**Background**

Laboratories dry samples that spoil in heat or air, such as powders, extracts and small components. At low pressure, liquids leave them at modest temperatures and little oxygen remains. We need a benchtop vacuum drying oven for such laboratories. The customer supplies the vacuum pump. It is a mid-priced product: cost matters, but not above tightness and safety.

**Goals**

- At least 45 litres inside, with two shelves. Each takes a tray of 360 x 300 mm, contents 100 mm high and 8 kg.
- Work at 200 Pa absolute and up to 180 °C. Empty, it reaches 180 °C within 2.5 hours.
- The user can watch the load with the door shut.
- One hand shuts the door with no more than 100 N. It opens at least 180°.
- Air or inert gas can be let in afterwards. The chamber must never rise above 0.1 bar gauge.
- If the temperature control fails, the heat must go off without it.
- Ten years at one run each working day, about 2,500 runs.

**Constraints**

- Door shut, and over everything that sticks out: 850 mm wide, 700 mm deep, 600 mm high. No more than 75 kg.
- One 220 to 230 V, 50 Hz socket of 10 A, through an IEC 60320 C14 inlet.
- Pumps connect by a KF25 flange (ISO 2861) at the rear or a 10 mm hose at the front; gas comes by a 10 mm hose at the front. Either pump connection may be left unused.
- Indoor laboratory bench, surfaces wiped with alcohol. No corrosive or explosive loads.
- 1,200 a year, built by a sheet-metal and welding shop. It has no press for deep drawing, and assembles by hand in small batches.

**Design reasoning**

**A box that the air wants to crush**

The pressure outside sets the structure. At 200 Pa inside, nearly the full 0.101 N/mm² acts on every wall. I choose a room 415 wide, 370 deep and 345 high, which gives 53 litres. Its opening then carries 415 x 345 x 0.101 = 14.5 kN.

A round chamber would resist this without ribs. But two layers of 360 mm trays, each with 100 mm of contents, already need a bore of about 420 mm, and about 450 with rails and a probe. With the same wool and feet the cabinet reaches about 590 of the 600 allowed. The two shelves would also differ in width, and the heaters would have to be curved. I take a box with 25 mm corners, which also wipe clean.

A plain flat wall of 2.5 mm, 370 mm between its supports, would see over 700 MPa by plate bending. Plain walls need about 6 mm, and that adds some 12 kg net, more than my whole mass margin. So the wall stays at 2.5 mm of 304 stainless, with two rings of folded 2 mm channel, 25 high and 56 wide. The widest bay between them is 106 mm: 0.101 x 106² / (2 x 2.5²) = 91 MPa. Each ring bears about 162 mm of chamber, which gives some 0.2 kN·m at its corners. With 100 mm of wall working along, that is about 70 MPa. Two channels 32 high stiffen the back.

The wrapper is one rolled sheet with a butt weld. The lip is bent from bar and faced flat after welding, because the heat of welding moves it. Laser, brake and TIG need no drawing press.

**A door that the vacuum shuts**

If the glass were fixed in the door, 14.5 kN would drag hinges and latch along as the gasket gives. Instead the pane floats in the door on four springs. The vacuum draws it 0.8 mm further on to a silicone bead 4 mm high. The clips still have 1 mm to go before they reach their washers, so door, hinges and latch carry none of that force.

The pane is toughened glass, 470 x 400 x 12.7. Over the gasket's span of about 355 mm it bends to about 30 MPa. At 10 mm that would be 48 MPa, which leaves too little for heat and scratches. A 3 mm polycarbonate shield stands about 13 mm in front and keeps hands off the hot glass.

The springs also relieve pressure. Vented, they press with about 300 N, so the pane lifts at 300 N / 0.143 m² = 2.1 kPa, or 0.02 bar. A thin fin on the gasket makes the first seal under that light load; the broad bead then bears the vacuum.

The latch takes 300 x 264 / 521, about 150 N. A steel hook on a moulded paddle runs under a bronze roller, draws the door in by a ramp and stops 4° past centre. A torsion spring holds the paddle up while the door is open.

**Getting heat into a vacuum**

Heated shelves would warm the load faster, but each needs live leads through the vacuum wall and a plug that survives 180 °C. I heat the walls from outside and let them radiate. The sheet stays matt, since a polished wall radiates poorly.

Eight flat heaters, 294 x 94, sit in two belts behind the rings. Each holds 1.42 m of ribbon at 3.05 ohm/m, or 4.3 ohm. Eight in series take 220² / 34.6 = 1,400 W, 0.6 W/cm² each. In parallel, each would need 277 ohm in the same space, so a much finer and weaker wire. The price of the series string is that one break stops all the heat.

A triac pulses the string. A separate two-pole limiter opens at 300 °C and stays open until reset by hand. Its bulb is clamped to the back wall, beside the heater at the live end.

The hot chamber must grow. It is screwed at the front, and over 363 mm and 260 K its back moves about 1.6 mm. Its rear legs slide on mica pads, and the two pipes from its back have loops. Wool 25 mm thick wraps the rings, and a 40 mm fibre board closes the back.

**Cabinet and controls**

Controls under the chamber would take height: only 65 mm is free, and the controller alone is 96 mm. They go to the left, where width is free, beside a partition that shuts the electrical bay off from the hot side.

The cabinet is a weldment of DC01 sheet, mostly 1 and 1.5 mm, laser cut, folded and powder coated. At 1,200 a year that beats press tools for large panels. The one formed panel is the side hatch, whose louvres need a punch and die. Handle, paddle and power pocket are moulded, being small and awkward to fold.

The wrapped chamber, 520 x 450, enters from behind through the opening that the rear cover closes. Thicker wool would not pass.

**Lines, valves and bought parts**

At 200 Pa, 10 x 1 copper tube with compression fittings is good enough. One of the two upper rear stubs leads to a milled aluminium block; the other takes the probe. From the block one way runs to the front pump valve, the other through a screw-down stop valve to the KF25 port, so either connection can be left unused. A third line joins the lower stub to the gas valve and the gauge.

I buy the pane, ball valves, gauge, controller, probe, limiter, fittings, switches and fasteners.

**Order of building**

The cabinet is welded and coated. The chamber is welded, faced and leak-tested, then takes heaters and wool, slides in from behind and is screwed down. Rear board, limiter bulb and probe follow, then the electrical bay and rear pipes. The control panel comes from the bench with its own pipes attached. Gasket, shelves, door and paddle come next, and the covers last. A heater can only be changed by drawing the chamber out again.

**Against the brief**

The oven is built for a little more than asked: 133 Pa, 200 °C and 10 kg a shelf.

The model that follows still lacks the changes I ask for under shelves, heat off and runs; all three hold up its release.

- Volume: met, 53 litres.
- Shelves: met for size and load, but missed in use until their rails have stops. They are 409 x 350 outside, with 400 mm between the rail lips and 110 mm clear at the tightest place, under the probe. At 10 kg the tray lies on nine of the ten 4 mm wires; each bears 11 N over the middle 360 of its 403 mm, about 97 MPa, against a yield of 127 MPa for annealed 304 at 200 °C. Past half way out a laden shelf droops and the hand must carry it. The rails need stops that hold each shelf short of half way until its front is lifted, and more headroom to allow that lift. But the slots guide a shelf by leaving it only 1 mm of play, and headroom along their whole length would lose that; a rail that gives both has to be worked out.
- 200 Pa: to be tested on every chamber.
- 180 °C in 2.5 hours: to be tested. The controller ramps at 100 K/h, so 1.6 hours plus settling, if the heaters still keep up once capped as under runs. A full load takes far longer, an estimated 3.7 hours to 200 °C with 10 kg a shelf, and more with the cap.
- Viewing: met, through a window of 330 x 270. The shield's temperature must be measured.
- Closing force: to be tested; I estimate 30 to 80 N.
- Opening: met, 220°, on to rubber buffers. A hard shove of 100 N at the handle levers on the cabinet's corner, 38 mm from the axis, and puts about 640 N into each hinge.
- Gas pressure: the pane lifts at 0.02 bar; to be tested at full gas flow.
- Heat off on failure: missed until a second limiter is in. The one that is fitted is still to be tested. In a fully laden warm-up to 200 °C I estimate that its bulb comes within 5 to 15 K of the lowest trip point, so it may trip needlessly. If the triac fails on one half-wave, it may take hours to trip. A second limiter, with its own sensor in the probe's sheath, must open a contactor in the heater circuit above 200 °C, by no more than the controller's measured overshoot calls for, and keep it open until reset; it takes space in the electrical bay and adds cost. Its place there, its wiring and its trip point have to be worked out.
- 2,500 runs: missed in the worst case. The wall yields locally under the rings' corners as it heats, and I estimate 1,800 fully laden runs to 200 °C, though about 9,000 empty. A prototype needs gauging there. The controller's output must be capped, which keeps the wall and the limiter's bulb cooler in a laden warm-up but makes it longer; the cap has to be worked out at 230 V, for 2,500 laden runs and a bulb that stays clear of its trip point, and tested at 220 V against the 2.5 hours empty.
- Size: met, 752 x 613 x 535 over knob, paddle and port; with the stop valve open, its knob stands out 5 mm further.
- Mass: 64 kg budgeted against 75, though a rough sum of the pieces gives 65 to 70 kg; to be weighed.
- Supply: met, under 7 A at 230 V.
- Connections: met, KF25, two 10 mm nozzles and C14.
- Wiping with alcohol: to be tested on shield, labels and mouldings.
- Cost: not costed.

One more doubt is the gasket. It lengthens by about 3% when hot and is held in by the frame's opening; the first oven should be opened hot to see that it stays put.

design.py (build123d, millimetres) builds the pieces and their assembly, and ends with product, the parts list, where each made piece names the folder of its shop programs. Its other words: bodies: what moves as one, the first standing still; joins: how the copies of a body hold; joints: a tree, each at 0 in the pose drawn; after: joints that move first; holds_by: the pair that keeps a setting, or hand, or load; stops: copies that meet at the end of a range; springs: their two ends; cables: drawn only; order: each copy with the way it comes from, and how far; show: about six seconds of the product at work; comes_out: pulls right out; carries: the load of its use; yearly: how many are made in a year; spec: the ratings, loads, sizes and flows of such a product; tools: tool points with their payload; harnesses: wires and cables with their ends, holds and runs, cut to length. Part 1 of 5:

FILE: design.py
import math

from build123d import *


# Benchtop vacuum drying oven, 53 litres. Datum: x from the left wall, y from the cabinet's face, z from the bench.

# Fasteners, by the size of their thread
CLEAR = {2: 2.4, 3: 3.4, 4: 4.5, 5: 5.5, 6: 6.6, 8: 9}
CLINCH = {3: (4.2, 6.3, 1.5), 4: (5.4, 7.9, 2), 5: (6.4, 8.7, 2)}  # hole, body, height
WELD_NUT = {5: (10, 3.3, 7, 0.7), 8: (14, 5.6, 10.5, 0.9)}  # flats, height over the sheet, hole, collar's height; DIN 929
NUT_H, WASHER_T = {3: 2.4, 4: 3.2, 5: 4.7}, {4: 0.8, 5: 1, 6: 1.6}  # ISO 4032, ISO 7089
STUD_FLANGE = 1  # of a weld stud, ISO 13918
PRESS = 0.03  # holes for dowel pins and bushes are reamed so much under size

# Cabinet
WIDTH, DEPTH, HEIGHT = 720, 500, 535
FOOT_D, FOOT_SOLE, FOOT_H = 48, 36, 23
FOOT_DISC, FOOT_DISC_T, FOOT_THREAD = 38, 2, 15
FRONT_FEET_Y, FRONT_FEET_PITCH, REAR_FEET_Y, REAR_FEET_PITCH = 38, 494, DEPTH - 30, 648
BODY_H = HEIGHT - FOOT_H
BODY_Z = FOOT_H + BODY_H / 2
SHELL_T, FRAME_T, BASE_T, BRACKET_T, PLATE_T = 1, 1.5, 1.5, 2, 4
FLOOR_Z = FOOT_H + BASE_T
FRAME_DEPTH = 45
SEAM_GAP, SEAM_STRIP_W = 1, 20
FLANGE = 15
BASE_SIDE_H, BASE_SIDE_Y = 33, (70, 478)
CORNER_GAP, RELIEF, RELIEF_DEPTH = 0.2, 1.5, 3
BORDER = 15
PARTITION_X = 161  # its face toward the electrical bay
COVER_GAP, COVER_SCREW_IN = 1.2, 15
COVER_X, COVER_Z, COVER_W, COVER_H = 432, 279, 520, 474
LEDGE_W, LEDGE_IN, COVER_FLANGE, STAR_WASHER_T = 38, 24, 10, 0.5
COVER_HOLE = 5.5  # wide for M4, as the nuts sit in welded ledges
HATCH_Y, HATCH_Z, HATCH_W, HATCH_H = 290, 232, 324, 368
HATCH_HOOK_PITCH = 220
FLANGE_END = LEDGE_IN + 4  # the covers' side flanges pass between the ledges
LOUVRE_L, LOUVRE_W, LOUVRE_H, LOUVRE_ROOT = 92, 16, 6, 2
LOUVRE_Z, LOUVRE_ROWS, LOUVRE_PITCH, LOUVRE_COLUMNS = 312, 5, 26, 140
VENT_Z, VENT_L, VENT_W, VENT_PITCH, VENT_COUNT = 384, 74, 6.5, 12.4, 12
LABEL_T, NAMEPLATE_Z, OVERLAY_Z, WINDOW_LABEL_Z = 0.25, 484, 146.5, 421
WARNING_LABEL, RATING_PLATE, SHOCK_LABEL = (668, 493), (74, 496), (29, 78)  # x, z
EARTH_LABEL_Z, SUPPLY_LABEL_Z, KNOB_LABEL_Z, HATCH_LABEL_Y = 116, 122, 492, 258

# Chamber
MID_X, MID_Z = 437, 276  # axis of chamber, door and window
ROOM_W, ROOM_D, ROOM_H = 415, 370, 345
ROOM_R, WALL = 25, 2.5
OUT_W, OUT_H = ROOM_W + 2 * WALL, ROOM_H + 2 * WALL
MOUTH_Y, LIP_T, LIP_W = -9, 5, 11
BACK_Y = MOUTH_Y + ROOM_D
BACK_OUT = BACK_Y + WALL
BRACE_T, BRACE_H, BRACE_W, BRACE_HOLE = 2, 25, 56, 12
BRACE_YS = (66, 228)  # the front ring stands near the open mouth
BACK_BRACE_H, BACK_BRACE_PITCH = 32, 125
CAGE_W, CAGE_H = OUT_W + 2 * BRACE_H, OUT_H + 2 * BRACE_H
LUG_W, LUG_HOLE, LUG_PITCH, PAD_T = 25, 18, 220, 2
LUG_Y = FRAME_T + PAD_T
EAR_PITCH, EAR_HOLE, LEG_W, LEG_T, LEG_FOOT, LEG_HOLE = 260, 13, 40, 3, 40, 24
BEAM_W, BEAM_H, BEAM_XS = 60, 15, (PARTITION_X + SHELL_T, WIDTH - SHELL_T - 2 * BASE_T)
BEAM_X, BEAM_Y, BEAM_TOP = sum(BEAM_XS) / 2, BACK_OUT + BEAM_W / 2, FLOOR_Z + BEAM_H
LEG_Z = BEAM_TOP + PAD_T
EAR_Z = MID_Z - OUT_H / 2 - EAR_HOLE
LEG_EARTH_Z, LEG_SLOT = 72, (14, 10)
LEG_SPACER_D, LEG_SPACER_L, LEG_WASHER_D = 8, LEG_T + 1, 15  # the bolt is tightened on the spacer, so that the foot slides under its washer
STUB_D, STUB_SPIGOT, STUB_L, STUB_THREAD = 20, 16, 73, 15
PUMP_PORT, VENT_PORT, PROBE_PORT = (257, 421), (257, 131), (317, 421)  # x, z
PORTS = (PUMP_PORT, VENT_PORT)
STUBS = (*PORTS, PROBE_PORT)
STUB_END = BACK_OUT + STUB_L
PROBE_D, PROBE_L, PROBE_THREAD, PROBE_HEAD = 4, 250, 12, 25  # it reaches to the middle of the room's depth, between the two belts of heaters
GASKET_WEB, BEAD_W, BEAD_H, SQUEEZE = 2, 9, 4, 0.8  # as the full vacuum, 15.5 kN, squeezes it
FIN_REACH, FIN_PROUD, FIN_TIP = 1.5, 0.7, 0.8  # the fin takes up 0.1 of the faced lip and 0.3 of the pane's bow
GASKET_W, GASKET_HOOK, GASKET_PINCH = LIP_W + 3, 6, 0.3  # its grooves are so much too tight for the lip and for the frame's edge
OPENING_OUT, HEEL_T, HEEL_BARB = LIP_W + 1, 2.5, 1.2  # the lip passes the frame's opening, whose edge then holds the gasket's heel
RAIL_T, RAIL_H, RAIL_LEG, RAIL_LIP, RAIL_L = 1.5, 14, 10, 7.5, 350  # a shelf has 1 of play in its slot
SHELF_ZS = (150, 302)
SHELF_W, SHELF_D, SHELF_ROD, SHELF_WIRE, SHELF_WIRES = 403, 344, 6, 4, 10  # to the middle of the rod
SHELF_Y = BACK_Y - (SHELF_D + SHELF_ROD) / 2
SHELF_R, SHELF_TRAVEL = 10, 250

# Heaters and insulation
HEATER_L, HEATER_W, HEATER_GAP = 294, 94, 5
HEATER_YS = [y + (BRACE_W + HEATER_W) / 2 + HEATER_GAP for y in BRACE_YS]  # a belt of four heaters fills the bay behind each ring
RIBBON_W, RIBBON_T, RIBBON_TURNS, RIBBON_PITCH, RIBBON_SPAN = 3, 0.15, 8, 34, 86  # 1.42 m, 4.3 ohm; eight in series take 1,400 W at 220 V, 0.6 W/cm2 of sheath
RIBBON_L = RIBBON_TURNS * RIBBON_PITCH
RIBBON_FOLDS = [((2 * k + 1) * RIBBON_PITCH / 4 - RIBBON_L / 2, (-1) ** k * RIBBON_SPAN / 2) for k in range(2 * RIBBON_TURNS)]
RIBBON_ENDS = [(-RIBBON_L / 2, 0), (RIBBON_L / 2, 0)]
HEATER_STUDS = [(s * (RIBBON_L + RIBBON_PITCH) / 4, 0) for s in (-1, 1)]  # between two runs, and in the middle of the bay, so that a heater follows the wall as the vacuum draws it in
MICA_T, SHEATH_T, SHEATH_HEM, HEATER_PLATE_T, HEATER_HOLE, LEAD_HOLE, LEAD_NOTCH = 0.5, 0.4, 4, 1.2, 7, 4, 14
HEATER_PACK = 3 * MICA_T + 2 * RIBBON_T + HEATER_PLATE_T
CARD_Z, HEATER_STACK = SHEATH_T + MICA_T + RIBBON_T, SHEATH_T + HEATER_PACK
DISC_D, DISC_BORE, DISC_T, DISC_FREE, DISC_H = 15, 5.2, 0.7, 1.1, 0.9  # each nut is run down until the heater lies close, and given a quarter turn more; the spring is never pressed flat
BULB_D, BULB_L = 6, 70
BULB_Y, BULB_Z = BACK_OUT + BULB_D / 2, 109  # the limit bulb lies along the foot of the back wall, beside the heater at the live end of the string
SADDLE_T, SADDLE_HEEL, SADDLE_NOSE, SADDLE_TABS, SADDLE_PLAY = 1.5, 15, 6, (1, 11), 0.2
SADDLE_STUDS = [(x, (BULB_D + 4) / 2 + SADDLE_PLAY) for x in (-18, 18)]  # M4
LEAD_X, LEAD_Z = MID_X - OUT_W / 2, MID_Z - OUT_H / 2  # the front heaters' leads run back through a bush in a corner of the rear ring
LEAD_BUSH_D, LEAD_BUSH_BORE, LEAD_BUSH_L, LEAD_BUSH_COLLAR = BRACE_HOLE - 0.5, 8, BRACE_W + 4, (16, 4)
LEAD_CLIP_D, LEAD_CLIP_W, LEAD_CLIP_T, LEAD_CLIP_REACH = 6, 12, 1.6, 12
LEAD_CLIP_X, LEAD_CLIP_Y, LEAD_CLIP_Z = 249, 350, LEAD_Z - LEAD_CLIP_T - LEAD_CLIP_D / 2  # a clip under the floor takes any pull on the two supply leads
BLANKET_T, BLANKET_R, BINDING_WIRE, BINDING_YS = 25, 50, 1, (*BRACE_YS, 340)
BLANKET_END = BACK_OUT + BACK_BRACE_H
LEG_BAY_W, LEG_BAY_H, LEG_BAY_Y, BAY_R = LEG_W + 16, 20, BACK_Y - 6, 8
REAR_BLANKET_W, REAR_BLANKET_H, REAR_BLANKET_T, REAR_BLANKET_R = 510, 448, 40, 45
REAR_BLANKET_HOLES = {d: [(x - MID_X, z - BEAM_TOP) for x, z in places] for d, places in ((STUB_D + 2, STUBS), (14, [(LEAD_CLIP_X, LEAD_CLIP_Z)]))}
BULB_BAY_W, BULB_BAY_H = 130, 70  # the limit bulb is changed through this window, with the vacuum lines left shut
CAPILLARY_X, CAPILLARY_LOW, CAPILLARY_SLIT = MID_X - 60, BULB_Z - 20, 4

# Door
DOOR_W, DOOR_H, DOOR_Y = 556, 495, -45
DOOR_DEPTH, DOOR_T, DOOR_RIM = 37, 1.5, 17
DOOR_IN = DOOR_Y + DOOR_T
DOOR_BACK = DOOR_Y + DOOR_DEPTH
DOOR_LOW, DOOR_TOP = MID_Z - DOOR_H / 2, MID_Z + DOOR_H / 2
WINDOW_W, WINDOW_H, WINDOW_R = 330, 270, 22
SHIELD_W, SHIELD_H, SHIELD_T, SHIELD_R, SHIELD_HOLE, SHIELD_STUD_PITCH = 370, 320, 3, 6, 8, (150, 296)
LINER_SCREW_IN = 11
LINER_SCREWS = [p for a in (-1, 1) for b in (-1, 1) for p in ((a * 160, b * (DOOR_H / 2 - LINER_SCREW_IN)), (a * (DOOR_W / 2 - LINER_SCREW_IN), b * 130))]
PANE_W, PANE_H, PANE_T, PANE_CORNER = 470, 400, 12.7, 23
PANE_FLOAT = (-2.5, 1)  # from its place under vacuum; vented, the gasket lifts it back by its squeeze
PANE_Y = MOUTH_Y - GASKET_WEB - BEAD_H + SQUEEZE - PANE_T / 2  # its middle
CLIP_W, CLIP_LAP, CLIP_PAD, CLIP_T, CLIP_TAB, CLIP_HOLE = 28, 12, 1.5, 2.5, 6, 13
CLIP_HALF = PANE_T / 2 + CLIP_PAD + CLIP_T
PANE_STUD_X = (PANE_W - PANE_CORNER) / 2 + CLIP_HOLE * math.cos(math.radians(45))
PANE_STUD_Z = (PANE_H - PANE_CORNER) / 2 + CLIP_HOLE * math.sin(math.radians(45))
PANE_SPRING = dict(wire=1.6, outer=15, active_coils=3, free_length=20, fitted_length=PANE_Y - CLIP_HALF - DOOR_IN)
SLEEVE_D, SLEEVE_NECK, SLEEVE_BORE, CLIP_BORE, PANE_NUT_H = 11, 7.8, 6.2, 9.2, 6
SLEEVE_SHOULDER = PANE_SPRING["fitted_length"] - STUD_FLANGE + PANE_FLOAT[0]
SLEEVE_L = SLEEVE_SHOULDER + CLIP_TAB + PANE_FLOAT[1] - PANE_FLOAT[0]
REST_D, REST_THREAD, REST_DRILLED, WAVE_WASHER_T = 16, 16, 20, 0.5
HINGE_X, HINGE_Y, HINGE_PIN = 701, -34, 8
HINGE_T, HINGE_GAP, HINGE_LEFT, HINGE_RIGHT, HINGE_NOSE, HINGE_LEG = 4, 1.5, -30, 13, 13, 50
HINGE_SCREWS = ((-21, 16), (4, 16), (-8.5, 42))  # from the axis and from the bracket's outer face
HINGE_SINK, HINGE_BUSH, HINGE_BLOCK_H, HINGE_SOCKET, HINGE_PLAY = 9, 10, 20, 8, 1
HINGE_BLOCK_XS, HINGE_BLOCK_W = (-7.5, 20), 15  # from the axis toward the cabinet
HINGE_HEAD, HINGE_HEAD_H, HINGE_SLOT_W, HINGE_SLOT_H = 12, 1.8, 1.2, 1
HINGE_SHANK, HINGE_THREAD = HINGE_PLAY + HINGE_T + HINGE_GAP + DOOR_T + HINGE_SOCKET, 10
DOOR_SWING = 220  # here the door's face lands on two buffers, and 6 degrees later on the cabinet's corner
BUFFER_XS, BUFFER_R, BUFFER_L, BUFFER_PITCH = (6, 16), 2, 50, 322  # from the door's axis; they lie behind the shut door's edge

# Latch; its own sizes run from the pivot
LATCH_X, PIVOT_Y, PIVOT_Z = 180, -73, 280
HANDLE_BASE_W, HANDLE_BASE_H, HANDLE_BASE_T, HANDLE_R, HANDLE_EDGE_R = 30, 58, 12, 3, 2.5
HANDLE_SCREW_PITCH, HANDLE_SCREW_HOLE, HANDLE_BOSS, HANDLE_BASE_WALL, EARS_W = 41, 4, 7, 2.5, 13
BASE_PIVOT = (PIVOT_Z - MID_Z, DOOR_Y - PIVOT_Y)
PADDLE_W, PADDLE_L, PADDLE_TOP, PADDLE_WALL = 27, 140, 24, 3
PADDLE_FRONT, PADDLE_CREST, PADDLE_ARCH = 8.5, -10, 700  # the face is an arc, and falls toward the door at both ends
PADDLE_BACK, CHEEK_BACK, CHEEK_YS = -6, -15, (-66, -32, 3, 20)  # two cheeks hide ears and spring
PIVOT_PIN, PIVOT_PIN_L, PIVOT_BORE, HOOK_PIN_DROP, HOOK_T, HOOK_H = 5, 26, 5.2, 22, 4, 10
HOOK_SLOT_W, HOOK_SLOT_H, HOOK_BORE, HOOK_HUMP, HOOK_CLEAR, PIVOT_KNURL = 5, 33, 5.1, 2, 1, 3.5
ROLLER_D, ROLLER_L, ROLLER_PIN, ROLLER_BORE, ROLLER_REACH = 8, 8, 4, 4.1, 48
KEEPER_D, KEEPER_SHOULDER, KEEPER_TIP, FORK_W, FORK_THROAT = 18, 7, -13, ROLLER_L + 0.4, 12
KEEPER_PASS = KEEPER_D + 6  # where the keeper enters the door
ROLLER_RISE = (HOOK_H + ROLLER_D) / 2
ROLLER_Y, KEEPER_Z = PIVOT_Y + ROLLER_REACH, PIVOT_Z + ROLLER_RISE
LATCH_SWING, PAST_CENTRE, RAMP_L, RAMP_ANGLE = 24, 4, 7.5, 24
LATCH_PLATE_T = 2
COIL_X, COIL_WIRE, COIL_R, COIL_PITCH, COIL_TURNS, COIL_PRELOAD = 7, 0.8, 3.4, 0.82, 3, 70  # the spring that holds the paddle up, with 36 N mm
COIL_LEGS = ((1, 20, DOOR_Y - HANDLE_BASE_T - PIVOT_Y), (-1, 16, PADDLE_FRONT - PADDLE_WALL))  # side, length, distance of the face that it presses
COIL_SPREAD = [math.asin(face / math.hypot(COIL_R + COIL_WIRE / 2, leg)) - math.atan2(COIL_R + COIL_WIRE / 2, leg) for side, leg, face in COIL_LEGS]
COIL_WRAP = 360 * COIL_TURNS + 180 - math.degrees(sum(COIL_SPREAD))
COIL_L = COIL_PITCH * COIL_WRAP / 360
COIL_ENDS = [(Vector(side * COIL_R * math.cos(a), -COIL_R * math.sin(a), z), Vector(side * math.sin(a), math.cos(a)) * leg)
             for (side, leg, face), a, z in zip(COIL_LEGS, COIL_SPREAD, (0, COIL_L))]  # root and run of each leg

# Control panel
PANEL_X, PANEL_GAP = 87, 1.5
OPENING_W, OPENING_H = 2 * (PANEL_X - BORDER), BODY_H - 2 * BORDER
PANEL_DEPTH, PANEL_STUD_PITCH = 12.5, (110, 450)
PANEL_EARTH = (40, 335)  # x, z
GAUGE_Z, GAUGE_CASE, GAUGE_PCD, GAUGE_FULL, GAUGE_SWEEP = 397, 58, 68, 184, 200
GAUGE_FLANGE, DIAL_D, DIAL_SEAT, DIAL_T = 1.5, 57, 2, 0.8
DIAL_FACE = DIAL_SEAT + DIAL_T
DIAL_SCREW_DOWN, DIAL_SCREW_PITCH, DIAL_SCREW_L, DIAL_PIN, DIAL_PIN_R = 18, 10, 4, 1.6, 18
POINTER_L, POINTER_ROOT, POINTER_TIP = 22, 2, 0.6
POINTER_AT_PIN = POINTER_ROOT + (POINTER_TIP - POINTER_ROOT) * DIAL_PIN_R / POINTER_L
GAUGE_DEPTH, VALVE_STUD = 44, 20  # to the ends of their threads
CONTROLLER_Z, CONTROLLER, CONTROLLER_CUT, CONTROLLER_FRONT = 260, 96, 92, 6  # IEC 61554
CONTROLLER_BODY, CONTROLLER_DEPTH, TERMINAL_ROWS, TERMINAL_PITCH = 91.4, 80, 10, 7.6
CONTROLLER_FACE, CONTROLLER_FACE_Z = 87, CONTROLLER_FRONT - 1.5
TERMINAL_COLUMNS, TERMINAL_RECESS = CONTROLLER_BODY - 10, 5
DISPLAY_W, DISPLAY_H, DISPLAY_UP = 60, 42, 11.5
KEY, KEY_XS, KEY_DOWN = (11, 8), (-29.5, 0.5, 15, 29.5), 31
SWITCH_XS, LAMP_Z, ROCKER_Z = (PANEL_X - 25, PANEL_X + 25), 176, 133
ROCKER_CUT, ROCKER_RIM, ROCKER_TILT, LAMP_HOLE = (30.2, 22.2), 2.2, 8, 16.3
ROCKER_DEPTH, ROCKER_ROWS, ROCKER_POLES, LAMP_DEPTH, LAMP_POLES = 17, 10, 11, 27, 9
VALVE_XS, VALVE_Z, VALVE_STEM = (PANEL_X - 32, PANEL_X + 32), 67, 26  # pump, vent; the stem stands this far before the panel
BALL_D, BALL_BORE, VALVE_NECK, VALVE_L, VALVE_TURN = 13, 7, 13, 58, 90
WING_Z, WING_LUG = VALVE_NECK + 0.3, 30  # a lug of this angle runs in a notch behind the neck
BALL_STEM, PACKING_CORD, PACKING_GROOVE, PACKING_Z = 5, 1.5, (7.5, 2), 10.5

# Rear column
KF_Z, KF_L, KF_BORE, KF_COLLAR, KF_COLLAR_L, KF_FLATS = 259, 30, 12, 32, 5, 30
KF_D, KF_RIM, KF_TAPER, KF_RECESS, KF_RECESS_L, KF_NECK = 40, 3, 15, 26.2, 2.5, 28  # KF25, ISO 2861
KF_STUD = 18
POCKET_Z, POCKET_W, POCKET_H, POCKET_RIM, POCKET_R, POCKET_DEPTH, POCKET_WALL = 138, 76, 136, 5, 7, 16, 2
BARB_W, BARB_H, BARB_PITCH, BARBS, BARB_CATCH, POCKET_PLAY = 1.2, 9, 15, 5, 0.8, 0.3
POCKET_FLOOR = DEPTH - POCKET_DEPTH + POCKET_WALL
FUSE_ZS, INLET_Z = (176, 144), 100
INLET_CUT, INLET_SCREW_PITCH, INLET_FLANGE = (27.5, 20), 40, 3  # IEC 60320 C14
INLET_PINS = {"L": (-7, -2), "N": (7, -2), "PE": (0, 2)}
INLET_DEPTH, FUSE_DEPTH, FUSE_TABS = 16, 30, 7
FUSE_FLANGE, FUSE_CAP_H = 4, 5
FUSE_D, FUSE_L, FUSE_TOP, FUSE_NECK, FUSE_NECK_L = 5.2, 20, 1, 9, 8  # IEC 60127
EARTH_POST = (137, 136)  # x, z

# Vacuum lines
G14, G14_PITCH, G14_DRILL, G14_CLEAR = 13.157, 1.337, 11.8, 13.5  # ISO 228 G1/4
R14_L, R14_GAUGE, R14_TAPER, R14_STAND = 11, 6, 16, 3  # ISO 7-1 R1/4 in Rp1/4: it wedges tight, and aims, with its hexagon about so far off the stub
PIPE_D, PIPE_WALL, PIPE_R = 10, 1, 25
PIPE_BORE = PIPE_D - 2 * PIPE_WALL
FITTING_AF, SOCKET, MALE_SEAT, FEMALE_SEAT, ELBOW_RISE, ARM_SEAT = 17, 14, 9, 18, 20, 13
ELBOW_Y = STUB_END + R14_STAND
PIPE_Y, PIPE_GROMMET, PIPE_GROMMET_BORE = ELBOW_Y + ELBOW_RISE, 16, 13  # the pipes move freely in their grommets
LOOP_Y, PUMP_LOOP_Z, VENT_LOOP_Z = 290, 522, 215  # a loop in each of the chamber's two pipes takes up its growth when hot
PUMP_RUN_X = PARTITION_X - PIPE_R - 4  # the pipe is straight where it passes its grommet
PIPE_GROMMETS = [(PIPE_Y, z) for x, z in PORTS]
SEAL_RING_T, FEMALE_THREAD = 1.5, 11  # parallel ends seal on soft copper: male ones on a ring, female ones on a washer at the stud's tip
SEAL_DEPTH = FEMALE_THREAD - SEAL_RING_T
VALVE_FITTING_Y, GAUGE_FITTING_Y, KF_FITTING_Y = VALVE_STUD - SEAL_DEPTH, GAUGE_DEPTH - SEAL_DEPTH, DEPTH - KF_STUD + SEAL_DEPTH
TEE_Y, DROP_Y = 215, 95

# Stop valve of the rear port
KNOB_Y, KNOB_Z, KNOB_D, KNOB_L, KNOB_X = 175, 452, 26, 28, -4
BLOCK_X, BLOCK_L, BLOCK_W, BLOCK_H = 88, 70, 50, 30
SEAT_X, BRANCH_X, THROUGH_X = 123, 117, 145
BLOCK_SCREW_X, BLOCK_SCREW_PITCH, BLOCK_SCREW_DEPTHS = 100, 34, (12, 15)  # tapped, drilled
BLOCK_BORE, BLOCK_THREAD, BLOCK_PORT_DEPTHS = 14.5, 13, (12, 15)  # tapped, drilled
BONNET_X, STOP_LIFT, STOP_PITCH = BLOCK_X - SEAL_RING_T, 5, 1.25
BONNET_AF, BONNET_H, BONNET_THREAD, BONNET_BORE, BONNET_NUT = 22, 8, 12, 8.5, 7
SEAT_D, SEAT_GAP = 11, 1.5  # the spindle's head lands on the rim of this recess, with the O-ring squeezed by a quarter
SPINDLE_D, SPINDLE_HEAD, SPINDLE_THREAD, STEM_SEAL_X = 13, 4, (21, 45), 106
BONNET_NOSE = SEAT_X - SEAT_GAP - SPINDLE_HEAD - STOP_LIFT - BONNET_X  # the open spindle's head stops on it
COUPLING_X, COUPLING_L, COUPLING_D, SHAFT_D, SHAFT_FLAT, FLAT_L = 62, 24, 14, 6, 0.5, 12
ROD_END_X, ROD_D, KNOB_SCREW = -22, SHAFT_D - 0.1, 9
ROD_L, SPINDLE_L = COUPLING_X - ROD_END_X, SEAT_X - COUPLING_X
BUSH_D, BUSH_H, BUSH_THREAD = 22, 3, 9

# Electrical bay
SINK_Y, SINK_Z, SINK_W, SINK_L, SINK_BASE, SINK_SCREW_PITCH = 280, 285, 120, 110, 6, 98
SINK_X = PARTITION_X - SINK_BASE
BOARD_W, BOARD_L, BOARD_T, BOARD_HOLES, STANDOFF_H = 62, 80, 1.6, (53, 71), 10
BOARD_R, BOARD_HOLE, BOARD_WINDOW = 2, 3.2, 8
TRIAC_TAB, TRIAC_LEG_PITCH, TRIAC_LEG_DROP = 1.5, 5.45, 22
PORCELAIN_Y, PORCELAIN_Z, PORCELAIN_W, PORCELAIN_POLES, PORCELAIN_RISE, PORCELAIN_SEAT = 350, 150, 20, 20, 7, 8
CUTOUT_X, CUTOUT_Y, CUTOUT_Z = 137, 385, 320  # the over-temperature cut-out hangs under a bracket, with its reset button up
CUTOUT_CASE, CUTOUT_NECK, CUTOUT_NECK_L, CUTOUT_TABS = (36, 44, 30), 10, 8, 20
TRUNK_Z, SIGNAL_Z, CAPILLARY_Z, GROMMET_Y, GROMMET = 205, 375, 250, 460, 12
GROMMETS = [(GROMMET_Y, z) for z in (LEAD_Z, CAPILLARY_Z, SIGNAL_Z)]
MOUNT_W, MOUNT_H = 20, 5
TIE_MOUNTS = [*((y, TRUNK_Z) for y in (385, 315, 220, 120)), *((y, SIGNAL_Z) for y in (385, 240, 120)), (410, LEAD_Z)]
MAIN_EARTH, CHAMBER_EARTH, PANEL_BOND_Y = (PANEL_X, 385), (325, 465), 50  # studs: two on the base, one on the partition
EARTH_SEAT, LUG_T, LOCK_WASHER_T = STUD_FLANGE + WASHER_T[4], 0.8, 0.9  # a ring terminal lies between a plain and a spring washer

EDGE = 0.5  # chamfer on turned pieces
ROOT_R = 0.8  # inside corners of mouldings

MIN = (Align.CENTER, Align.CENTER, Align.MIN)
MAX = (Align.CENTER, Align.CENTER, Align.MAX)
CUT = Mode.SUBTRACT
FRONT, BACK, LEFT, RIGHT, UP, DOWN = (0, -1, 0), (0, 1, 0), (-1, 0, 0), (1, 0, 0), (0, 0, 1), (0, 0, -1)


def facing(way, x, y, z, turn=0):
    """A place whose z axis looks that way; on a wall its y axis points up."""
    across = {FRONT: RIGHT, BACK: LEFT, LEFT: FRONT, RIGHT: BACK, UP: RIGHT, DOWN: RIGHT}[way]
    return Plane((x, y, z), across, way).location * Rot(0, 0, turn)


def pair(middle, pitch):
    return middle - pitch / 2, middle + pitch / 2


def block(xs, ys, zs):
    """A box between two values on each axis."""
    return Solid.make_box(*(abs(b - a) for a, b in (xs, ys, zs)), Plane((min(xs), min(ys), min(zs))))


def turned(*points):
    """Half section (r, z) of a round piece."""
    with BuildSketch(Plane.XZ) as section:
        with BuildLine():
            Polyline(*points, close=True)
        make_face()
    return section.sketch


def male_thread(d, pitch, tip, shoulder, relief):
    """Half section of a thread, from its chamfered tip over its relief to the shoulder."""
    way, root = math.copysign(1, shoulder - tip), round(d / 2 - 0.72 * pitch, 1)
    return (root, tip), (d / 2, tip + way * (d / 2 - root)), (d / 2, shoulder - way * relief), (root, shoulder - way * relief), (root, shoulder)


def at_level(part, z):
    """The edges that lie in one plane of a moulding."""
    return [edge for edge in part.edges() if all(abs((edge @ u).Z - z) < 0.01 for u in (0, 0.5, 1))]


def hexagon(flats, z0, z1):
    """A hexagon with chamfered corners, as on a nut."""
    r, edge = flats / 2, 0.06 * flats
    with BuildPart() as body:
        with BuildSketch(Plane.XY.offset(z0)):
            RegularPolygon(r, 6, major_radius=False)
        extrude(amount=z1 - z0)
        revolve(turned((0, z0), (0.98 * r, z0), (1.2 * r, z0 + edge), (1.2 * r, z1 - edge), (0.98 * r, z1), (0, z1)), Axis.Z, mode=Mode.INTERSECT)
    return body.part


def bent(plane, points, t, radius=None):
    """Section of bent sheet that lies to the left of the line through the points; the inside radius is t unless given."""
    radius = radius or t
    line = [Vector(*p) for p in points]
    ways = [(b - a).normalized() for a, b in zip(line, line[1:])]
    lefts = [Vector(-w.Y, w.X) for w in ways]
    other = [line[0] + lefts[0] * t, *(p + (a + b) * (t / (1 + a.dot(b))) for p, a, b in zip(line[1:], lefts, lefts[1:])), line[-1] + lefts[-1] * t]
    with BuildSketch(plane) as section:
        Polygon(*line, *other[::-1], align=None)
        for k in range(1, len(line) - 1):
            inner, outer = (other[k], line[k]) if ways[k - 1].cross(ways[k]).Z > 0 else (line[k], other[k])
            fillet(section.vertices().sort_by_distance(inner)[0], radius)
            fillet(section.vertices().sort_by_distance(outer)[0], radius + t)
    return section.sketch


def pan(w, h, depth, t, rim=0):
    """A folded pan with closed corners: its face on y = 0, four flanges toward +y, each with a return if rim is given."""
    bend = 2 * t  # a relief of this size stays open at each corner
    across = [(-w / 2 + rim, depth), (-w / 2, depth), (-w / 2, 0), (w / 2, 0), (w / 2, depth), (w / 2 - rim, depth)]
    upright = [(depth, h / 2 - rim), (depth, h / 2), (0, h / 2), (0, -h / 2), (depth, -h / 2), (depth, -h / 2 + rim)]
    legs = slice(None) if rim else slice(1, -1)
    flat = (bend, depth - bend if rim else depth)
    with BuildPart() as body:
        extrude(bent(Plane.XY, across[legs], t), h / 2 - bend, both=True)
        if rim:
            for s in (-1, 1):
                add(block(pair(0, w), (flat[1], depth), (s * (h / 2 - 2 * depth), s * h / 2)), mode=CUT)  # room for the brake's punch
        extrude(bent(Plane.YZ, upright[legs], t), w / 2 - bend, both=True)
        for s in (-1, 1):
            add(block(pair(0, w), flat, (s * (h / 2 - t), s * h / 2)))
            add(block((s * (w / 2 - t), s * w / 2), flat, pair(0, h - 2 * (t + CORNER_GAP))))
    return body.part


def chamber_ring(inner, outer, y0, y1):
    """A band round the chamber's axis, between two distances outside its room."""
    with BuildPart() as ring:
        with BuildSketch(Plane.XZ.offset(-y1)):
            RectangleRounded(ROOM_W + 2 * outer, ROOM_H + 2 * outer, ROOM_R + outer)
            RectangleRounded(ROOM_W + 2 * inner, ROOM_H + 2 * inner, ROOM_R + inner, mode=CUT)
        extrude(amount=y1 - y0)
    return ring.part


def wrapped(out):
    """The outline so far outside the chamber's blanket."""
    with BuildSketch() as outline:
        RectangleRounded(CAGE_W + 2 * (BLANKET_T + out), CAGE_H + 2 * (BLANKET_T + out), BLANKET_R + out)
    return outline.sketch


def on_wall(way, y, along=0):
    """A place on an outer wall of the chamber: z out of the wall, y toward the back."""
    turn, half = {UP: (0, OUT_H / 2), RIGHT: (90, OUT_W / 2), DOWN: (180, OUT_H / 2), LEFT: (270, OUT_W / 2)}[way]
    return Pos(MID_X, y, MID_Z) * Rot(0, turn, 0) * Pos(along, 0, half)


WALLS = (UP, RIGHT, DOWN, LEFT)
LUGS = [(UP, 0), (DOWN, 0), *((way, along) for way in (RIGHT, LEFT) for along in pair(0, LUG_PITCH))]
LUG_SCREWS = [((p := (on_wall(way, 0, along) * Pos(0, 0, LUG_HOLE)).position).X, p.Z) for way, along in LUGS]
HEATERS = [(way, y) for y in HEATER_YS for way in WALLS]
SADDLE = facing(BACK, MID_X, BACK_OUT, BULB_Z)
CLAMP_STUDS = [*(SADDLE * Pos(*p) for p in SADDLE_STUDS), facing(DOWN, LEAD_CLIP_X + LEAD_CLIP_REACH, LEAD_CLIP_Y, LEAD_Z)]
PROBE_Y = STUB_END + SEAL_RING_T
FEET = [*((x, FRONT_FEET_Y) for x in pair(MID_X, FRONT_FEET_PITCH)), *((x, REAR_FEET_Y) for x in pair(WIDTH / 2, REAR_FEET_PITCH))]
COVER_SCREWS = [(x, z) for z in pair(COVER_Z, COVER_H - 2 * COVER_SCREW_IN) for x in pair(COVER_X, COVER_W - 2 * COVER_SCREW_IN)]
HATCH_LOW, HATCH_TOP = pair(HATCH_Z, HATCH_H)
HATCH_SCREWS = [(y, HATCH_TOP - COVER_SCREW_IN) for y in pair(HATCH_Y, HATCH_W - 2 * COVER_SCREW_IN)]
LOUVRES = [(x, LOUVRE_Z - HATCH_Z + LOUVRE_W / 2 + (k - (LOUVRE_ROWS - 1) / 2) * LOUVRE_PITCH) for x in pair(0, LOUVRE_COLUMNS) for k in range(LOUVRE_ROWS)]  # the middles of their cuts
PANEL_STUDS = [(x, z) for z in pair(BODY_Z, PANEL_STUD_PITCH[1]) for x in pair(PANEL_X, PANEL_STUD_PITCH[0])]
GAUGE_SCREWS = [(GAUGE_PCD / 2 * math.cos(math.radians(a)), GAUGE_PCD / 2 * math.sin(math.radians(a))) for a in (90, 210, 330)]
DIAL_SCREWS = [(x, -DIAL_SCREW_DOWN) for x in pair(0, DIAL_SCREW_PITCH)]
DIAL_STOP = Rot(0, 0, GAUGE_FULL - GAUGE_SWEEP) * Pos(DIAL_PIN_R, -(DIAL_PIN + POINTER_AT_PIN) / 2, DIAL_SEAT)  # the pointer rests here while the chamber is vented
HINGE_LOW, HINGE_TOP = pair(MID_Z, DOOR_H + 2 * (HINGE_GAP + HINGE_T))
HINGE_HOLES = [(HINGE_X + x, face + s * z) for face, s in ((HINGE_LOW, 1), (HINGE_TOP, -1)) for x, z in HINGE_SCREWS]
COIL_PLACE = facing(LEFT, LATCH_X - COIL_X, PIVOT_Y, PIVOT_Z, 180)
HINGE_MID = (HINGE_LEFT + HINGE_RIGHT) / 2
SHIELD_STUDS = [(k * SHIELD_STUD_PITCH[0], z) for z in pair(0, SHIELD_STUD_PITCH[1]) for k in (-1, 0, 1)]
PANE_MOUNTS = [(MID_X + a * PANE_STUD_X, MID_Z + b * PANE_STUD_Z, turn) for a, b, turn in ((1, 1, 45), (-1, 1, 135), (-1, -1, 225), (1, -1, 315))]
PARTITION_SCREWS = [*((SINK_Y, z) for z in pair(SINK_Z, SINK_SCREW_PITCH)), (PORCELAIN_Y, PORCELAIN_Z)]
EARTH_STUDS = [Pos(*MAIN_EARTH, FLOOR_Z), facing(BACK, PANEL_EARTH[0], FRAME_T, PANEL_EARTH[1]), facing(LEFT, PARTITION_X, PANEL_BOND_Y, PANEL_EARTH[1]), Pos(*CHAMBER_EARTH, FLOOR_Z)]
LEG_EARTH = facing(BACK, MID_X - EAR_PITCH / 2, BACK_OUT + LEG_T, LEG_EARTH_Z)
EARTH_LUGS = [*(place * Pos(0, 0, EARTH_SEAT) for place in EARTH_STUDS), LEG_EARTH]
NOZZLE_FITTING_Y, BLOCK_FITTING_Y = pair(KNOB_Y, BLOCK_W + 2 * SEAL_RING_T)

# The middle lines of the pipes, from corner to corner
PIPES = {
    "pump": [(PUMP_PORT[0] - ARM_SEAT, PIPE_Y, PUMP_PORT[1]), (PUMP_RUN_X, PIPE_Y, PUMP_PORT[1]), (PUMP_RUN_X, PIPE_Y, PUMP_LOOP_Z), (PUMP_RUN_X, LOOP_Y, PUMP_LOOP_Z),
             (THROUGH_X, LOOP_Y, KNOB_Z), (THROUGH_X, BLOCK_FITTING_Y + MALE_SEAT, KNOB_Z)],
    "nozzle": [(THROUGH_X, NOZZLE_FITTING_Y - MALE_SEAT, KNOB_Z), (THROUGH_X, DROP_Y, KNOB_Z), (VALVE_XS[0], DROP_Y, VALVE_Z), (VALVE_XS[0], VALVE_FITTING_Y + FEMALE_SEAT, VALVE_Z)],
    "port": [(PANEL_X, KF_FITTING_Y - FEMALE_SEAT, KF_Z), (PANEL_X, 420, KF_Z), (BRANCH_X, 420, KNOB_Z), (BRANCH_X, BLOCK_FITTING_Y + MALE_SEAT, KNOB_Z)],
    "vent": [(VENT_PORT[0] - ARM_SEAT, PIPE_Y, VENT_PORT[1]), (VALVE_XS[1], PIPE_Y, VENT_PORT[1]), (VALVE_XS[1], PIPE_Y, VENT_LOOP_Z), (VALVE_XS[1], LOOP_Y, VENT_LOOP_Z),
             (VALVE_XS[1], LOOP_Y, VALVE_Z), (VALVE_XS[1], TEE_Y + ARM_SEAT, VALVE_Z)],
    "gas": [(VALVE_XS[1], TEE_Y - ARM_SEAT, VALVE_Z), (VALVE_XS[1], VALVE_FITTING_Y + FEMALE_SEAT, VALVE_Z)],
    "gauge": [(VALVE_XS[1], TEE_Y, VALVE_Z + ARM_SEAT), (VALVE_XS[1], TEE_Y, 330), (PANEL_X, TEE_Y, GAUGE_Z), (PANEL_X, GAUGE_FITTING_Y + FEMALE_SEAT, GAUGE_Z)],
}


# ---- Cabinet. The five large pieces of the weldment share the cabinet's datum.

def make_front_frame():
    with BuildPart() as frame:
        with Locations((WIDTH / 2, 0, BODY_Z)):
            add(pan(WIDTH, BODY_H, FRAME_DEPTH, FRAME_T))
        add(block((0, WIDTH), (FLANGE, FRAME_DEPTH), (FOOT_H, FOOT_H + FRAME_T)), mode=CUT)  # the base butts on a short flange
        with BuildSketch(Plane.XZ):
            with Locations((PANEL_X, BODY_Z)):
                Rectangle(OPENING_W, OPENING_H)
            with Locations((MID_X, MID_Z)):
                RectangleRounded(ROOM_W + 2 * OPENING_OUT, ROOM_H + 2 * OPENING_OUT, ROOM_R + OPENING_OUT)  # the lip passes
            with Locations(*LUG_SCREWS):
                Circle(CLEAR[6] / 2)  # wide for M5: the hot chamber grows 0.7 each way
            with Locations(*HINGE_HOLES):
                Circle(CLEAR[4] / 2)
            with Locations((LATCH_X, KEEPER_Z)):
                Circle(CLEAR[8] / 2)
        extrude(amount=-FRAME_T, mode=CUT)
    return frame.part


def make_shell():
    with BuildPart() as shell:
        extrude(bent(Plane.XZ.offset(-DEPTH), [(WIDTH, FOOT_H), (WIDTH, HEIGHT), (0, HEIGHT), (0, FOOT_H)], SHELL_T, 2 * FRAME_T - SHELL_T), DEPTH - FRAME_DEPTH)
        add(block((0, WIDTH), (FRAME_DEPTH, FRAME_DEPTH + SEAM_GAP), (FOOT_H, HEIGHT - 5)), mode=CUT)  # the open seam down each side
        with BuildSketch(Plane.YZ):
            with Locations((HATCH_Y, HATCH_Z)):
                RectangleRounded(HATCH_W + 2 * COVER_GAP, HATCH_H + 2 * COVER_GAP, 2)
            with Locations((KNOB_Y, KNOB_Z)):
                Circle(11.5 / 2)  # the bush is set in line with the valve before its nut is tightened
        extrude(amount=SHELL_T, mode=CUT)
    return shell.part


def make_base():
    left, right, rear = SHELL_T, WIDTH - SHELL_T, DEPTH - SHELL_T
    inset = 2 * BASE_T
    with BuildPart() as base:
        extrude(bent(Plane.YZ.offset(left + inset), [(FLANGE, FOOT_H), (rear, FOOT_H), (rear, FOOT_H + FLANGE)], BASE_T), right - left - 2 * inset)
        extrude(bent(Plane.XZ.offset(-BASE_SIDE_Y[1]), [(left, FOOT_H + BASE_SIDE_H), (left, FOOT_H), (right, FOOT_H), (right, FOOT_H + BASE_SIDE_H)], BASE_T), BASE_SIDE_Y[1] - BASE_SIDE_Y[0])
        for edge, ys in ((0, (FLANGE, FRAME_DEPTH)), (left, (FRAME_DEPTH, BASE_SIDE_Y[0] - RELIEF)), (2 * SHELL_T + CORNER_GAP, (BASE_SIDE_Y[1] + RELIEF, rear - inset - RELIEF))):
            add(block((edge, WIDTH - edge), ys, (FOOT_H, FLOOR_Z)))  # beyond the side flanges the floor runs out to the walls
        with BuildSketch(Plane.XY.offset(FOOT_H)):
            with Locations(*FEET):
                Circle(WELD_NUT[8][2] / 2)
        extrude(amount=BASE_T, mode=CUT)
        with BuildSketch(Plane.XZ.offset(-rear)):  # the rear flange rises as the cover's lower ledge
            with Locations((COVER_X, FOOT_H + FLANGE)):
                Rectangle(COVER_W, COVER_Z - COVER_H / 2 + LEDGE_IN - FOOT_H - FLANGE, align=(Align.CENTER, Align.MIN))
            with Locations((COVER_X, COVER_Z)):
                add(wrapped(BINDING_WIRE), mode=CUT)  # the wrapped chamber passes
            with Locations(*COVER_SCREWS[:2]):
                Circle(CLINCH[4][0] / 2, mode=CUT)
        extrude(amount=BASE_T)
    return base.part


def make_base_beam():  # takes the chamber's legs across to the partition and the right wall
    with BuildPart() as beam:
        add(channel(BEAM_XS[1] - BEAM_XS[0], BEAM_W, BEAM_H, BASE_T))
        with Locations(*[(x - BEAM_X, LEG_HOLE - BEAM_W / 2) for x in pair(MID_X, EAR_PITCH)]):
            Hole(CLINCH[5][0] / 2)
    return beam.part


def make_rear_panel():
    left, right, top, bend = SHELL_T, WIDTH - SHELL_T, HEIGHT - SHELL_T, 2 * SHELL_T
    with BuildPart() as panel:
        extrude(bent(Plane.XY.offset(FOOT_H), [(right, DEPTH - FLANGE), (right, DEPTH), (left, DEPTH), (left, DEPTH - FLANGE)], SHELL_T), top - bend - FOOT_H)
        extrude(bent(Plane.YZ.offset(left + bend), [(DEPTH, FOOT_H), (DEPTH, top), (DEPTH - FLANGE, top)], SHELL_T), right - left - 2 * bend)
        with BuildSketch(Plane.XZ.offset(-DEPTH)):
            with Locations((COVER_X, COVER_Z)):
                RectangleRounded(COVER_W + 2 * COVER_GAP, COVER_H + 2 * COVER_GAP, 2)
            with Locations((PANEL_X, VENT_Z)):
                with GridLocations(0, VENT_PITCH, 1, VENT_COUNT):
                    SlotOverall(VENT_L, VENT_W)
            with Locations((PANEL_X, KF_Z)):
                Circle(G14_CLEAR / 2)
            with Locations((PANEL_X, POCKET_Z)):
                RectangleRounded(POCKET_W - 2 * (POCKET_RIM - POCKET_PLAY), POCKET_H - 2 * (POCKET_RIM - POCKET_PLAY), POCKET_R)
            with Locations(EARTH_POST):
                Circle(CLEAR[5] / 2)
        extrude(amount=SHELL_T, mode=CUT)
    return panel.part


def make_partition():
    hot, floor, roof = PARTITION_X + SHELL_T, FLOOR_Z, HEIGHT - SHELL_T
    start, end = FRAME_DEPTH + 5, DEPTH - FLANGE - 5
    with BuildPart() as partition:
        extrude(bent(Plane.XZ.offset(-end), [(hot - FLANGE, floor), (hot, floor), (hot, roof), (hot - FLANGE, roof)], SHELL_T), end - start)
        add(block((PARTITION_X, hot), (FRAME_T, DEPTH - SHELL_T), (floor + 2 * SHELL_T, roof - 2 * SHELL_T)))
        add(block((PARTITION_X, hot), (DEPTH - 6, DEPTH), (floor, floor + FLANGE)), mode=CUT)  # clears the base's rear flange
        with BuildSketch(Plane.YZ.offset(PARTITION_X)):
            with Locations(*PIPE_GROMMETS):
                Circle(PIPE_GROMMET / 2)
            with Locations(*GROMMETS):
                Circle(GROMMET / 2)
            with Locations(*PARTITION_SCREWS):
                Circle(CLINCH[4][0] / 2)
        extrude(amount=SHELL_T, mode=CUT)
    return partition.part


def make_seam_strip():  # backs the side seam
    with BuildPart() as strip:
        with BuildSketch():
            RectangleRounded(SEAM_STRIP_W, BODY_H - 20, 2)
        extrude(amount=SHELL_T)
    return strip.part


def ledge(width):
    """A strip behind the upper edge of an opening, with two clinch nuts; that edge of the cover lies on y = 0."""
    with BuildPart() as strip:
        with BuildSketch():
            with Locations((0, LEDGE_W / 2 - LEDGE_IN)):
                RectangleRounded(width, LEDGE_W, 2)
            with Locations((0, -COVER_SCREW_IN)):
                with GridLocations(width - 2 * COVER_SCREW_IN, 0, 2, 1):
                    Circle(CLINCH[4][0] / 2, mode=CUT)
        extrude(amount=FRAME_T)
    return strip.part


def make_cover_ledge():
    with BuildPart() as strip:
        add(ledge(COVER_W))
        with BuildSketch():
            with Locations((0, -COVER_H / 2)):
                add(wrapped(BINDING_WIRE))  # the wrapped chamber passes
        extrude(amount=FRAME_T, mode=CUT)
    return strip.part


def make_hatch_ledge():
    return ledge(HATCH_W)

def make_panel_lug():
    width, hole = 18, (BODY_H - PANEL_STUD_PITCH[1]) / 2 - FRAME_T
    with BuildPart() as lug:
        with BuildSketch():
            Rectangle(width, hole + 7, align=(Align.CENTER, Align.MIN))
            fillet(vertices().group_by(Axis.Y)[-1], 3)
            with Locations((0, hole)):
                Circle(5 / 2, mode=CUT)
        extrude(amount=BRACKET_T)
    return lug.part


def make_hinge_plate():
    with BuildPart() as plate:
        with BuildSketch():
            with Locations((0, (HINGE_SCREWS[0][1] + HINGE_SCREWS[2][1]) / 2)):
                RectangleRounded(40, 42, 2)
            with Locations(*[(x - HINGE_MID, z) for x, z in HINGE_SCREWS]):
                Circle(4 / 2, mode=CUT)  # M4
        extrude(amount=PLATE_T)
    return plate.part


def backing_plate(w, h, t, hole, xs=(0,)):
    with BuildPart() as plate:
        with BuildSketch():
            RectangleRounded(w, h, 2)
            with Locations(*[(x, 0) for x in xs]):
                Circle(hole / 2, mode=CUT)
        extrude(amount=t)
    return plate.part


def make_keeper_plate():
    return backing_plate(26, 120, PLATE_T, WELD_NUT[8][2])


def make_port_plate():  # takes the pull of a hose on the rear port
    return backing_plate(70, 70, BRACKET_T, G14_CLEAR)


def make_nozzle_plate():  # behind the two ball valves
    return backing_plate(96, 44, PLATE_T, G14_CLEAR, [x - PANEL_X for x in VALVE_XS])


def make_valve_shelf():
    with BuildPart() as shelf:
        extrude(bent(Plane.XZ, [(0, -35), (0, 0), (BLOCK_X - PARTITION_X, 0)], BRACKET_T), BLOCK_W / 2, both=True)
        with Locations(*[(BLOCK_SCREW_X - PARTITION_X, y) for y in pair(0, BLOCK_SCREW_PITCH)]):
            Hole(CLEAR[5] / 2)
    return shelf.part


def make_thermostat_bracket():
    with BuildPart() as bracket:
        extrude(bent(Plane.XZ, [(-40, 0), (0, 0), (0, 25)], FRAME_T), CUTOUT_CASE[1] / 2, both=True)
        with Locations((CUTOUT_X - PARTITION_X, 0)):
            Hole(CUTOUT_NECK / 2 + 0.25)
    return bracket.part


def flanged_cover(w, h):
    """Its face lies on z = 0, and a flange stiffens each upright edge."""
    stiff = h - 2 * FLANGE_END
    with BuildPart() as cover:
        with BuildSketch():
            Rectangle(w, h)
            with GridLocations(w, 0, 2, 1):
                Rectangle(2 * RELIEF_DEPTH, stiff + 2 * RELIEF, mode=CUT)  # bend reliefs
        extrude(amount=-SHELL_T)
        extrude(bent(Plane.XZ, [(w / 2, -COVER_FLANGE), (w / 2, 0), (-w / 2, 0), (-w / 2, -COVER_FLANGE)], SHELL_T), stiff / 2, both=True)
    return cover.part


def make_rear_cover():
    with BuildPart() as cover:
        add(flanged_cover(COVER_W, COVER_H))
        corners = cover.edges().filter_by(Axis.Z).group_by(Axis.Y)
        fillet(corners[0] + corners[-1], SHELL_T)
        with GridLocations(COVER_W - 2 * COVER_SCREW_IN, COVER_H - 2 * COVER_SCREW_IN, 2, 2):
            Hole(COVER_HOLE / 2)
    return cover.part


def louvre_form(depth):
    """All that lies over one face of a louvre, so deep in the sheet. It is lanced along y = 0 and pressed inward as a round scoop with round ends."""
    root, straight = LOUVRE_ROOT - depth, LOUVRE_L / 2 - LOUVRE_W
    slope = 2 * math.degrees(math.atan(LOUVRE_H / LOUVRE_W))
    with BuildPart() as form:
        with BuildSketch(Plane.YZ.offset(straight), mode=Mode.PRIVATE) as section:
            with BuildLine():
                blend = JernArc((-LOUVRE_W, -depth), (1, 0), root, -slope)
                scoop = TangentArc(blend @ 1, (0, -LOUVRE_H - depth), tangent=blend % 1)
                Polyline(scoop @ 1, (0, -depth), blend @ 0)
            make_face()
        extrude(section.sketch, straight, dir=LEFT)
        revolve(section.sketch, Axis((straight, 0, 0), UP), 90)
        mirror(about=Plane.YZ)
    return form.part


def make_hatch():
    with BuildPart() as hatch:
        add(flanged_cover(HATCH_W, HATCH_H))
        with Locations(*[(y - HATCH_Y, z - HATCH_Z) for y, z in HATCH_SCREWS]):
            Hole(COVER_HOLE / 2)
        back, face = louvre_form(SHELL_T), louvre_form(0)
        with Locations(*LOUVRES):
            add(back)
            add(face, mode=CUT)
    return hatch.part


def make_hatch_hook():  # hooks behind the base's side flange
    with BuildPart() as hook:
        extrude(bent(Plane.XZ, [(0, 34), (0, 17), (4, 9), (BASE_T, -6)], SHELL_T), 12, both=True)
    return hook.part


def make_control_panel():
    with BuildPart() as panel:
        add(pan(OPENING_W - 2 * PANEL_GAP, OPENING_H - 2 * PANEL_GAP, PANEL_DEPTH, FRAME_T))
        with BuildSketch(Plane.XZ.shift_origin((-PANEL_X, 0, -BODY_Z))):
            with Locations((PANEL_X, GAUGE_Z)):
                Circle(GAUGE_CASE / 2 + 0.25)
                with Locations(*GAUGE_SCREWS):
                    Circle(CLEAR[3] / 2)
            with Locations((PANEL_X, CONTROLLER_Z)):
                Rectangle(CONTROLLER_CUT, CONTROLLER_CUT)
            with Locations(*[(x, LAMP_Z) for x in SWITCH_XS]):
                Circle(LAMP_HOLE / 2)
            with Locations(*[(x, ROCKER_Z) for x in SWITCH_XS]):
                Rectangle(*ROCKER_CUT, rotation=90)
            with Locations(*[(x, VALVE_Z) for x in VALVE_XS]):
                Circle(G14_CLEAR / 2)
        extrude(amount=-FRAME_T, mode=CUT)
    return panel.part


def make_power_pocket():
    w, h, corner, draft, rim_h = POCKET_W - 2 * POCKET_RIM, POCKET_H - 2 * POCKET_RIM, POCKET_R, 2, 2.5
    catch = -SHELL_T - POCKET_PLAY  # with room for the panel's coat
    with BuildPart() as pocket:
        with BuildSketch():
            RectangleRounded(POCKET_W, POCKET_H, corner + POCKET_RIM)
        extrude(amount=rim_h, taper=draft)
        with BuildSketch():  # the corner under the rim is square, to seat on the panel's edge
            RectangleRounded(w, h, corner)
        extrude(amount=-POCKET_DEPTH, taper=draft)
        with BuildSketch(*[Plane.XZ.offset((k - BARBS // 2) * BARB_PITCH) for k in range(BARBS)]):  # barbs on both long walls catch behind the rear panel
            Polygon((w / 2 - 1, catch), (w / 2 - 1, -BARB_H), (w / 2 + POCKET_PLAY + BARB_CATCH, catch), align=None)
            mirror(about=Plane.YZ)
        extrude(amount=BARB_W / 2, both=True)
        with BuildSketch(Plane.XY.offset(rim_h)):
            RectangleRounded(w - 2 * POCKET_WALL, h - 2 * POCKET_WALL, corner - POCKET_WALL)
        extrude(amount=POCKET_WALL - POCKET_DEPTH - rim_h, taper=draft, mode=CUT)
        fillet(pocket.edges().group_by(Axis.Z)[-1], 2)
        fillet(at_level(pocket, POCKET_WALL - POCKET_DEPTH), POCKET_WALL / 2)
        fillet(at_level(pocket, -POCKET_DEPTH), 1.5 * POCKET_WALL)
        with BuildSketch(Plane.XY.offset(-POCKET_DEPTH)):
            with Locations(*[(0, z - POCKET_Z) for z in FUSE_ZS]):
                Circle(12.4 / 2)
            with Locations((0, INLET_Z - POCKET_Z)):
                RectangleRounded(*INLET_CUT, 2)
                with GridLocations(INLET_SCREW_PITCH, 0, 2, 1):
                    Circle(CLEAR[3] / 2)
        extrude(amount=POCKET_WALL, mode=CUT)
    return pocket.part


def label(w, h):
    """A self-adhesive film, drawn without its print."""
    with BuildPart() as film:
        with BuildSketch():
            RectangleRounded(w, h, 2)
        extrude(amount=LABEL_T)
    return film.part


def make_nameplate():
    return label(136, 63)


def make_warning_label():
    return label(84, 54)


def make_window_label():
    return label(70, 16)


def make_rating_plate():
    return label(122, 62)


def make_supply_label():
    return label(34, 14)


def make_knob_label():
    return label(24, 30)


def round_label(d):
    with BuildPart() as film:
        Cylinder(d / 2, LABEL_T, align=MIN)
    return film.part


def make_earth_label():
    return round_label(14)


def make_hatch_label():  # the tester's sticker, across the hatch's upper seam
    return round_label(38)


def make_shock_label():
    with BuildPart() as film:
        with BuildSketch():
            RegularPolygon(20, 3, rotation=90)
            fillet(vertices(), 1.5)
        extrude(amount=LABEL_T)
    return film.part
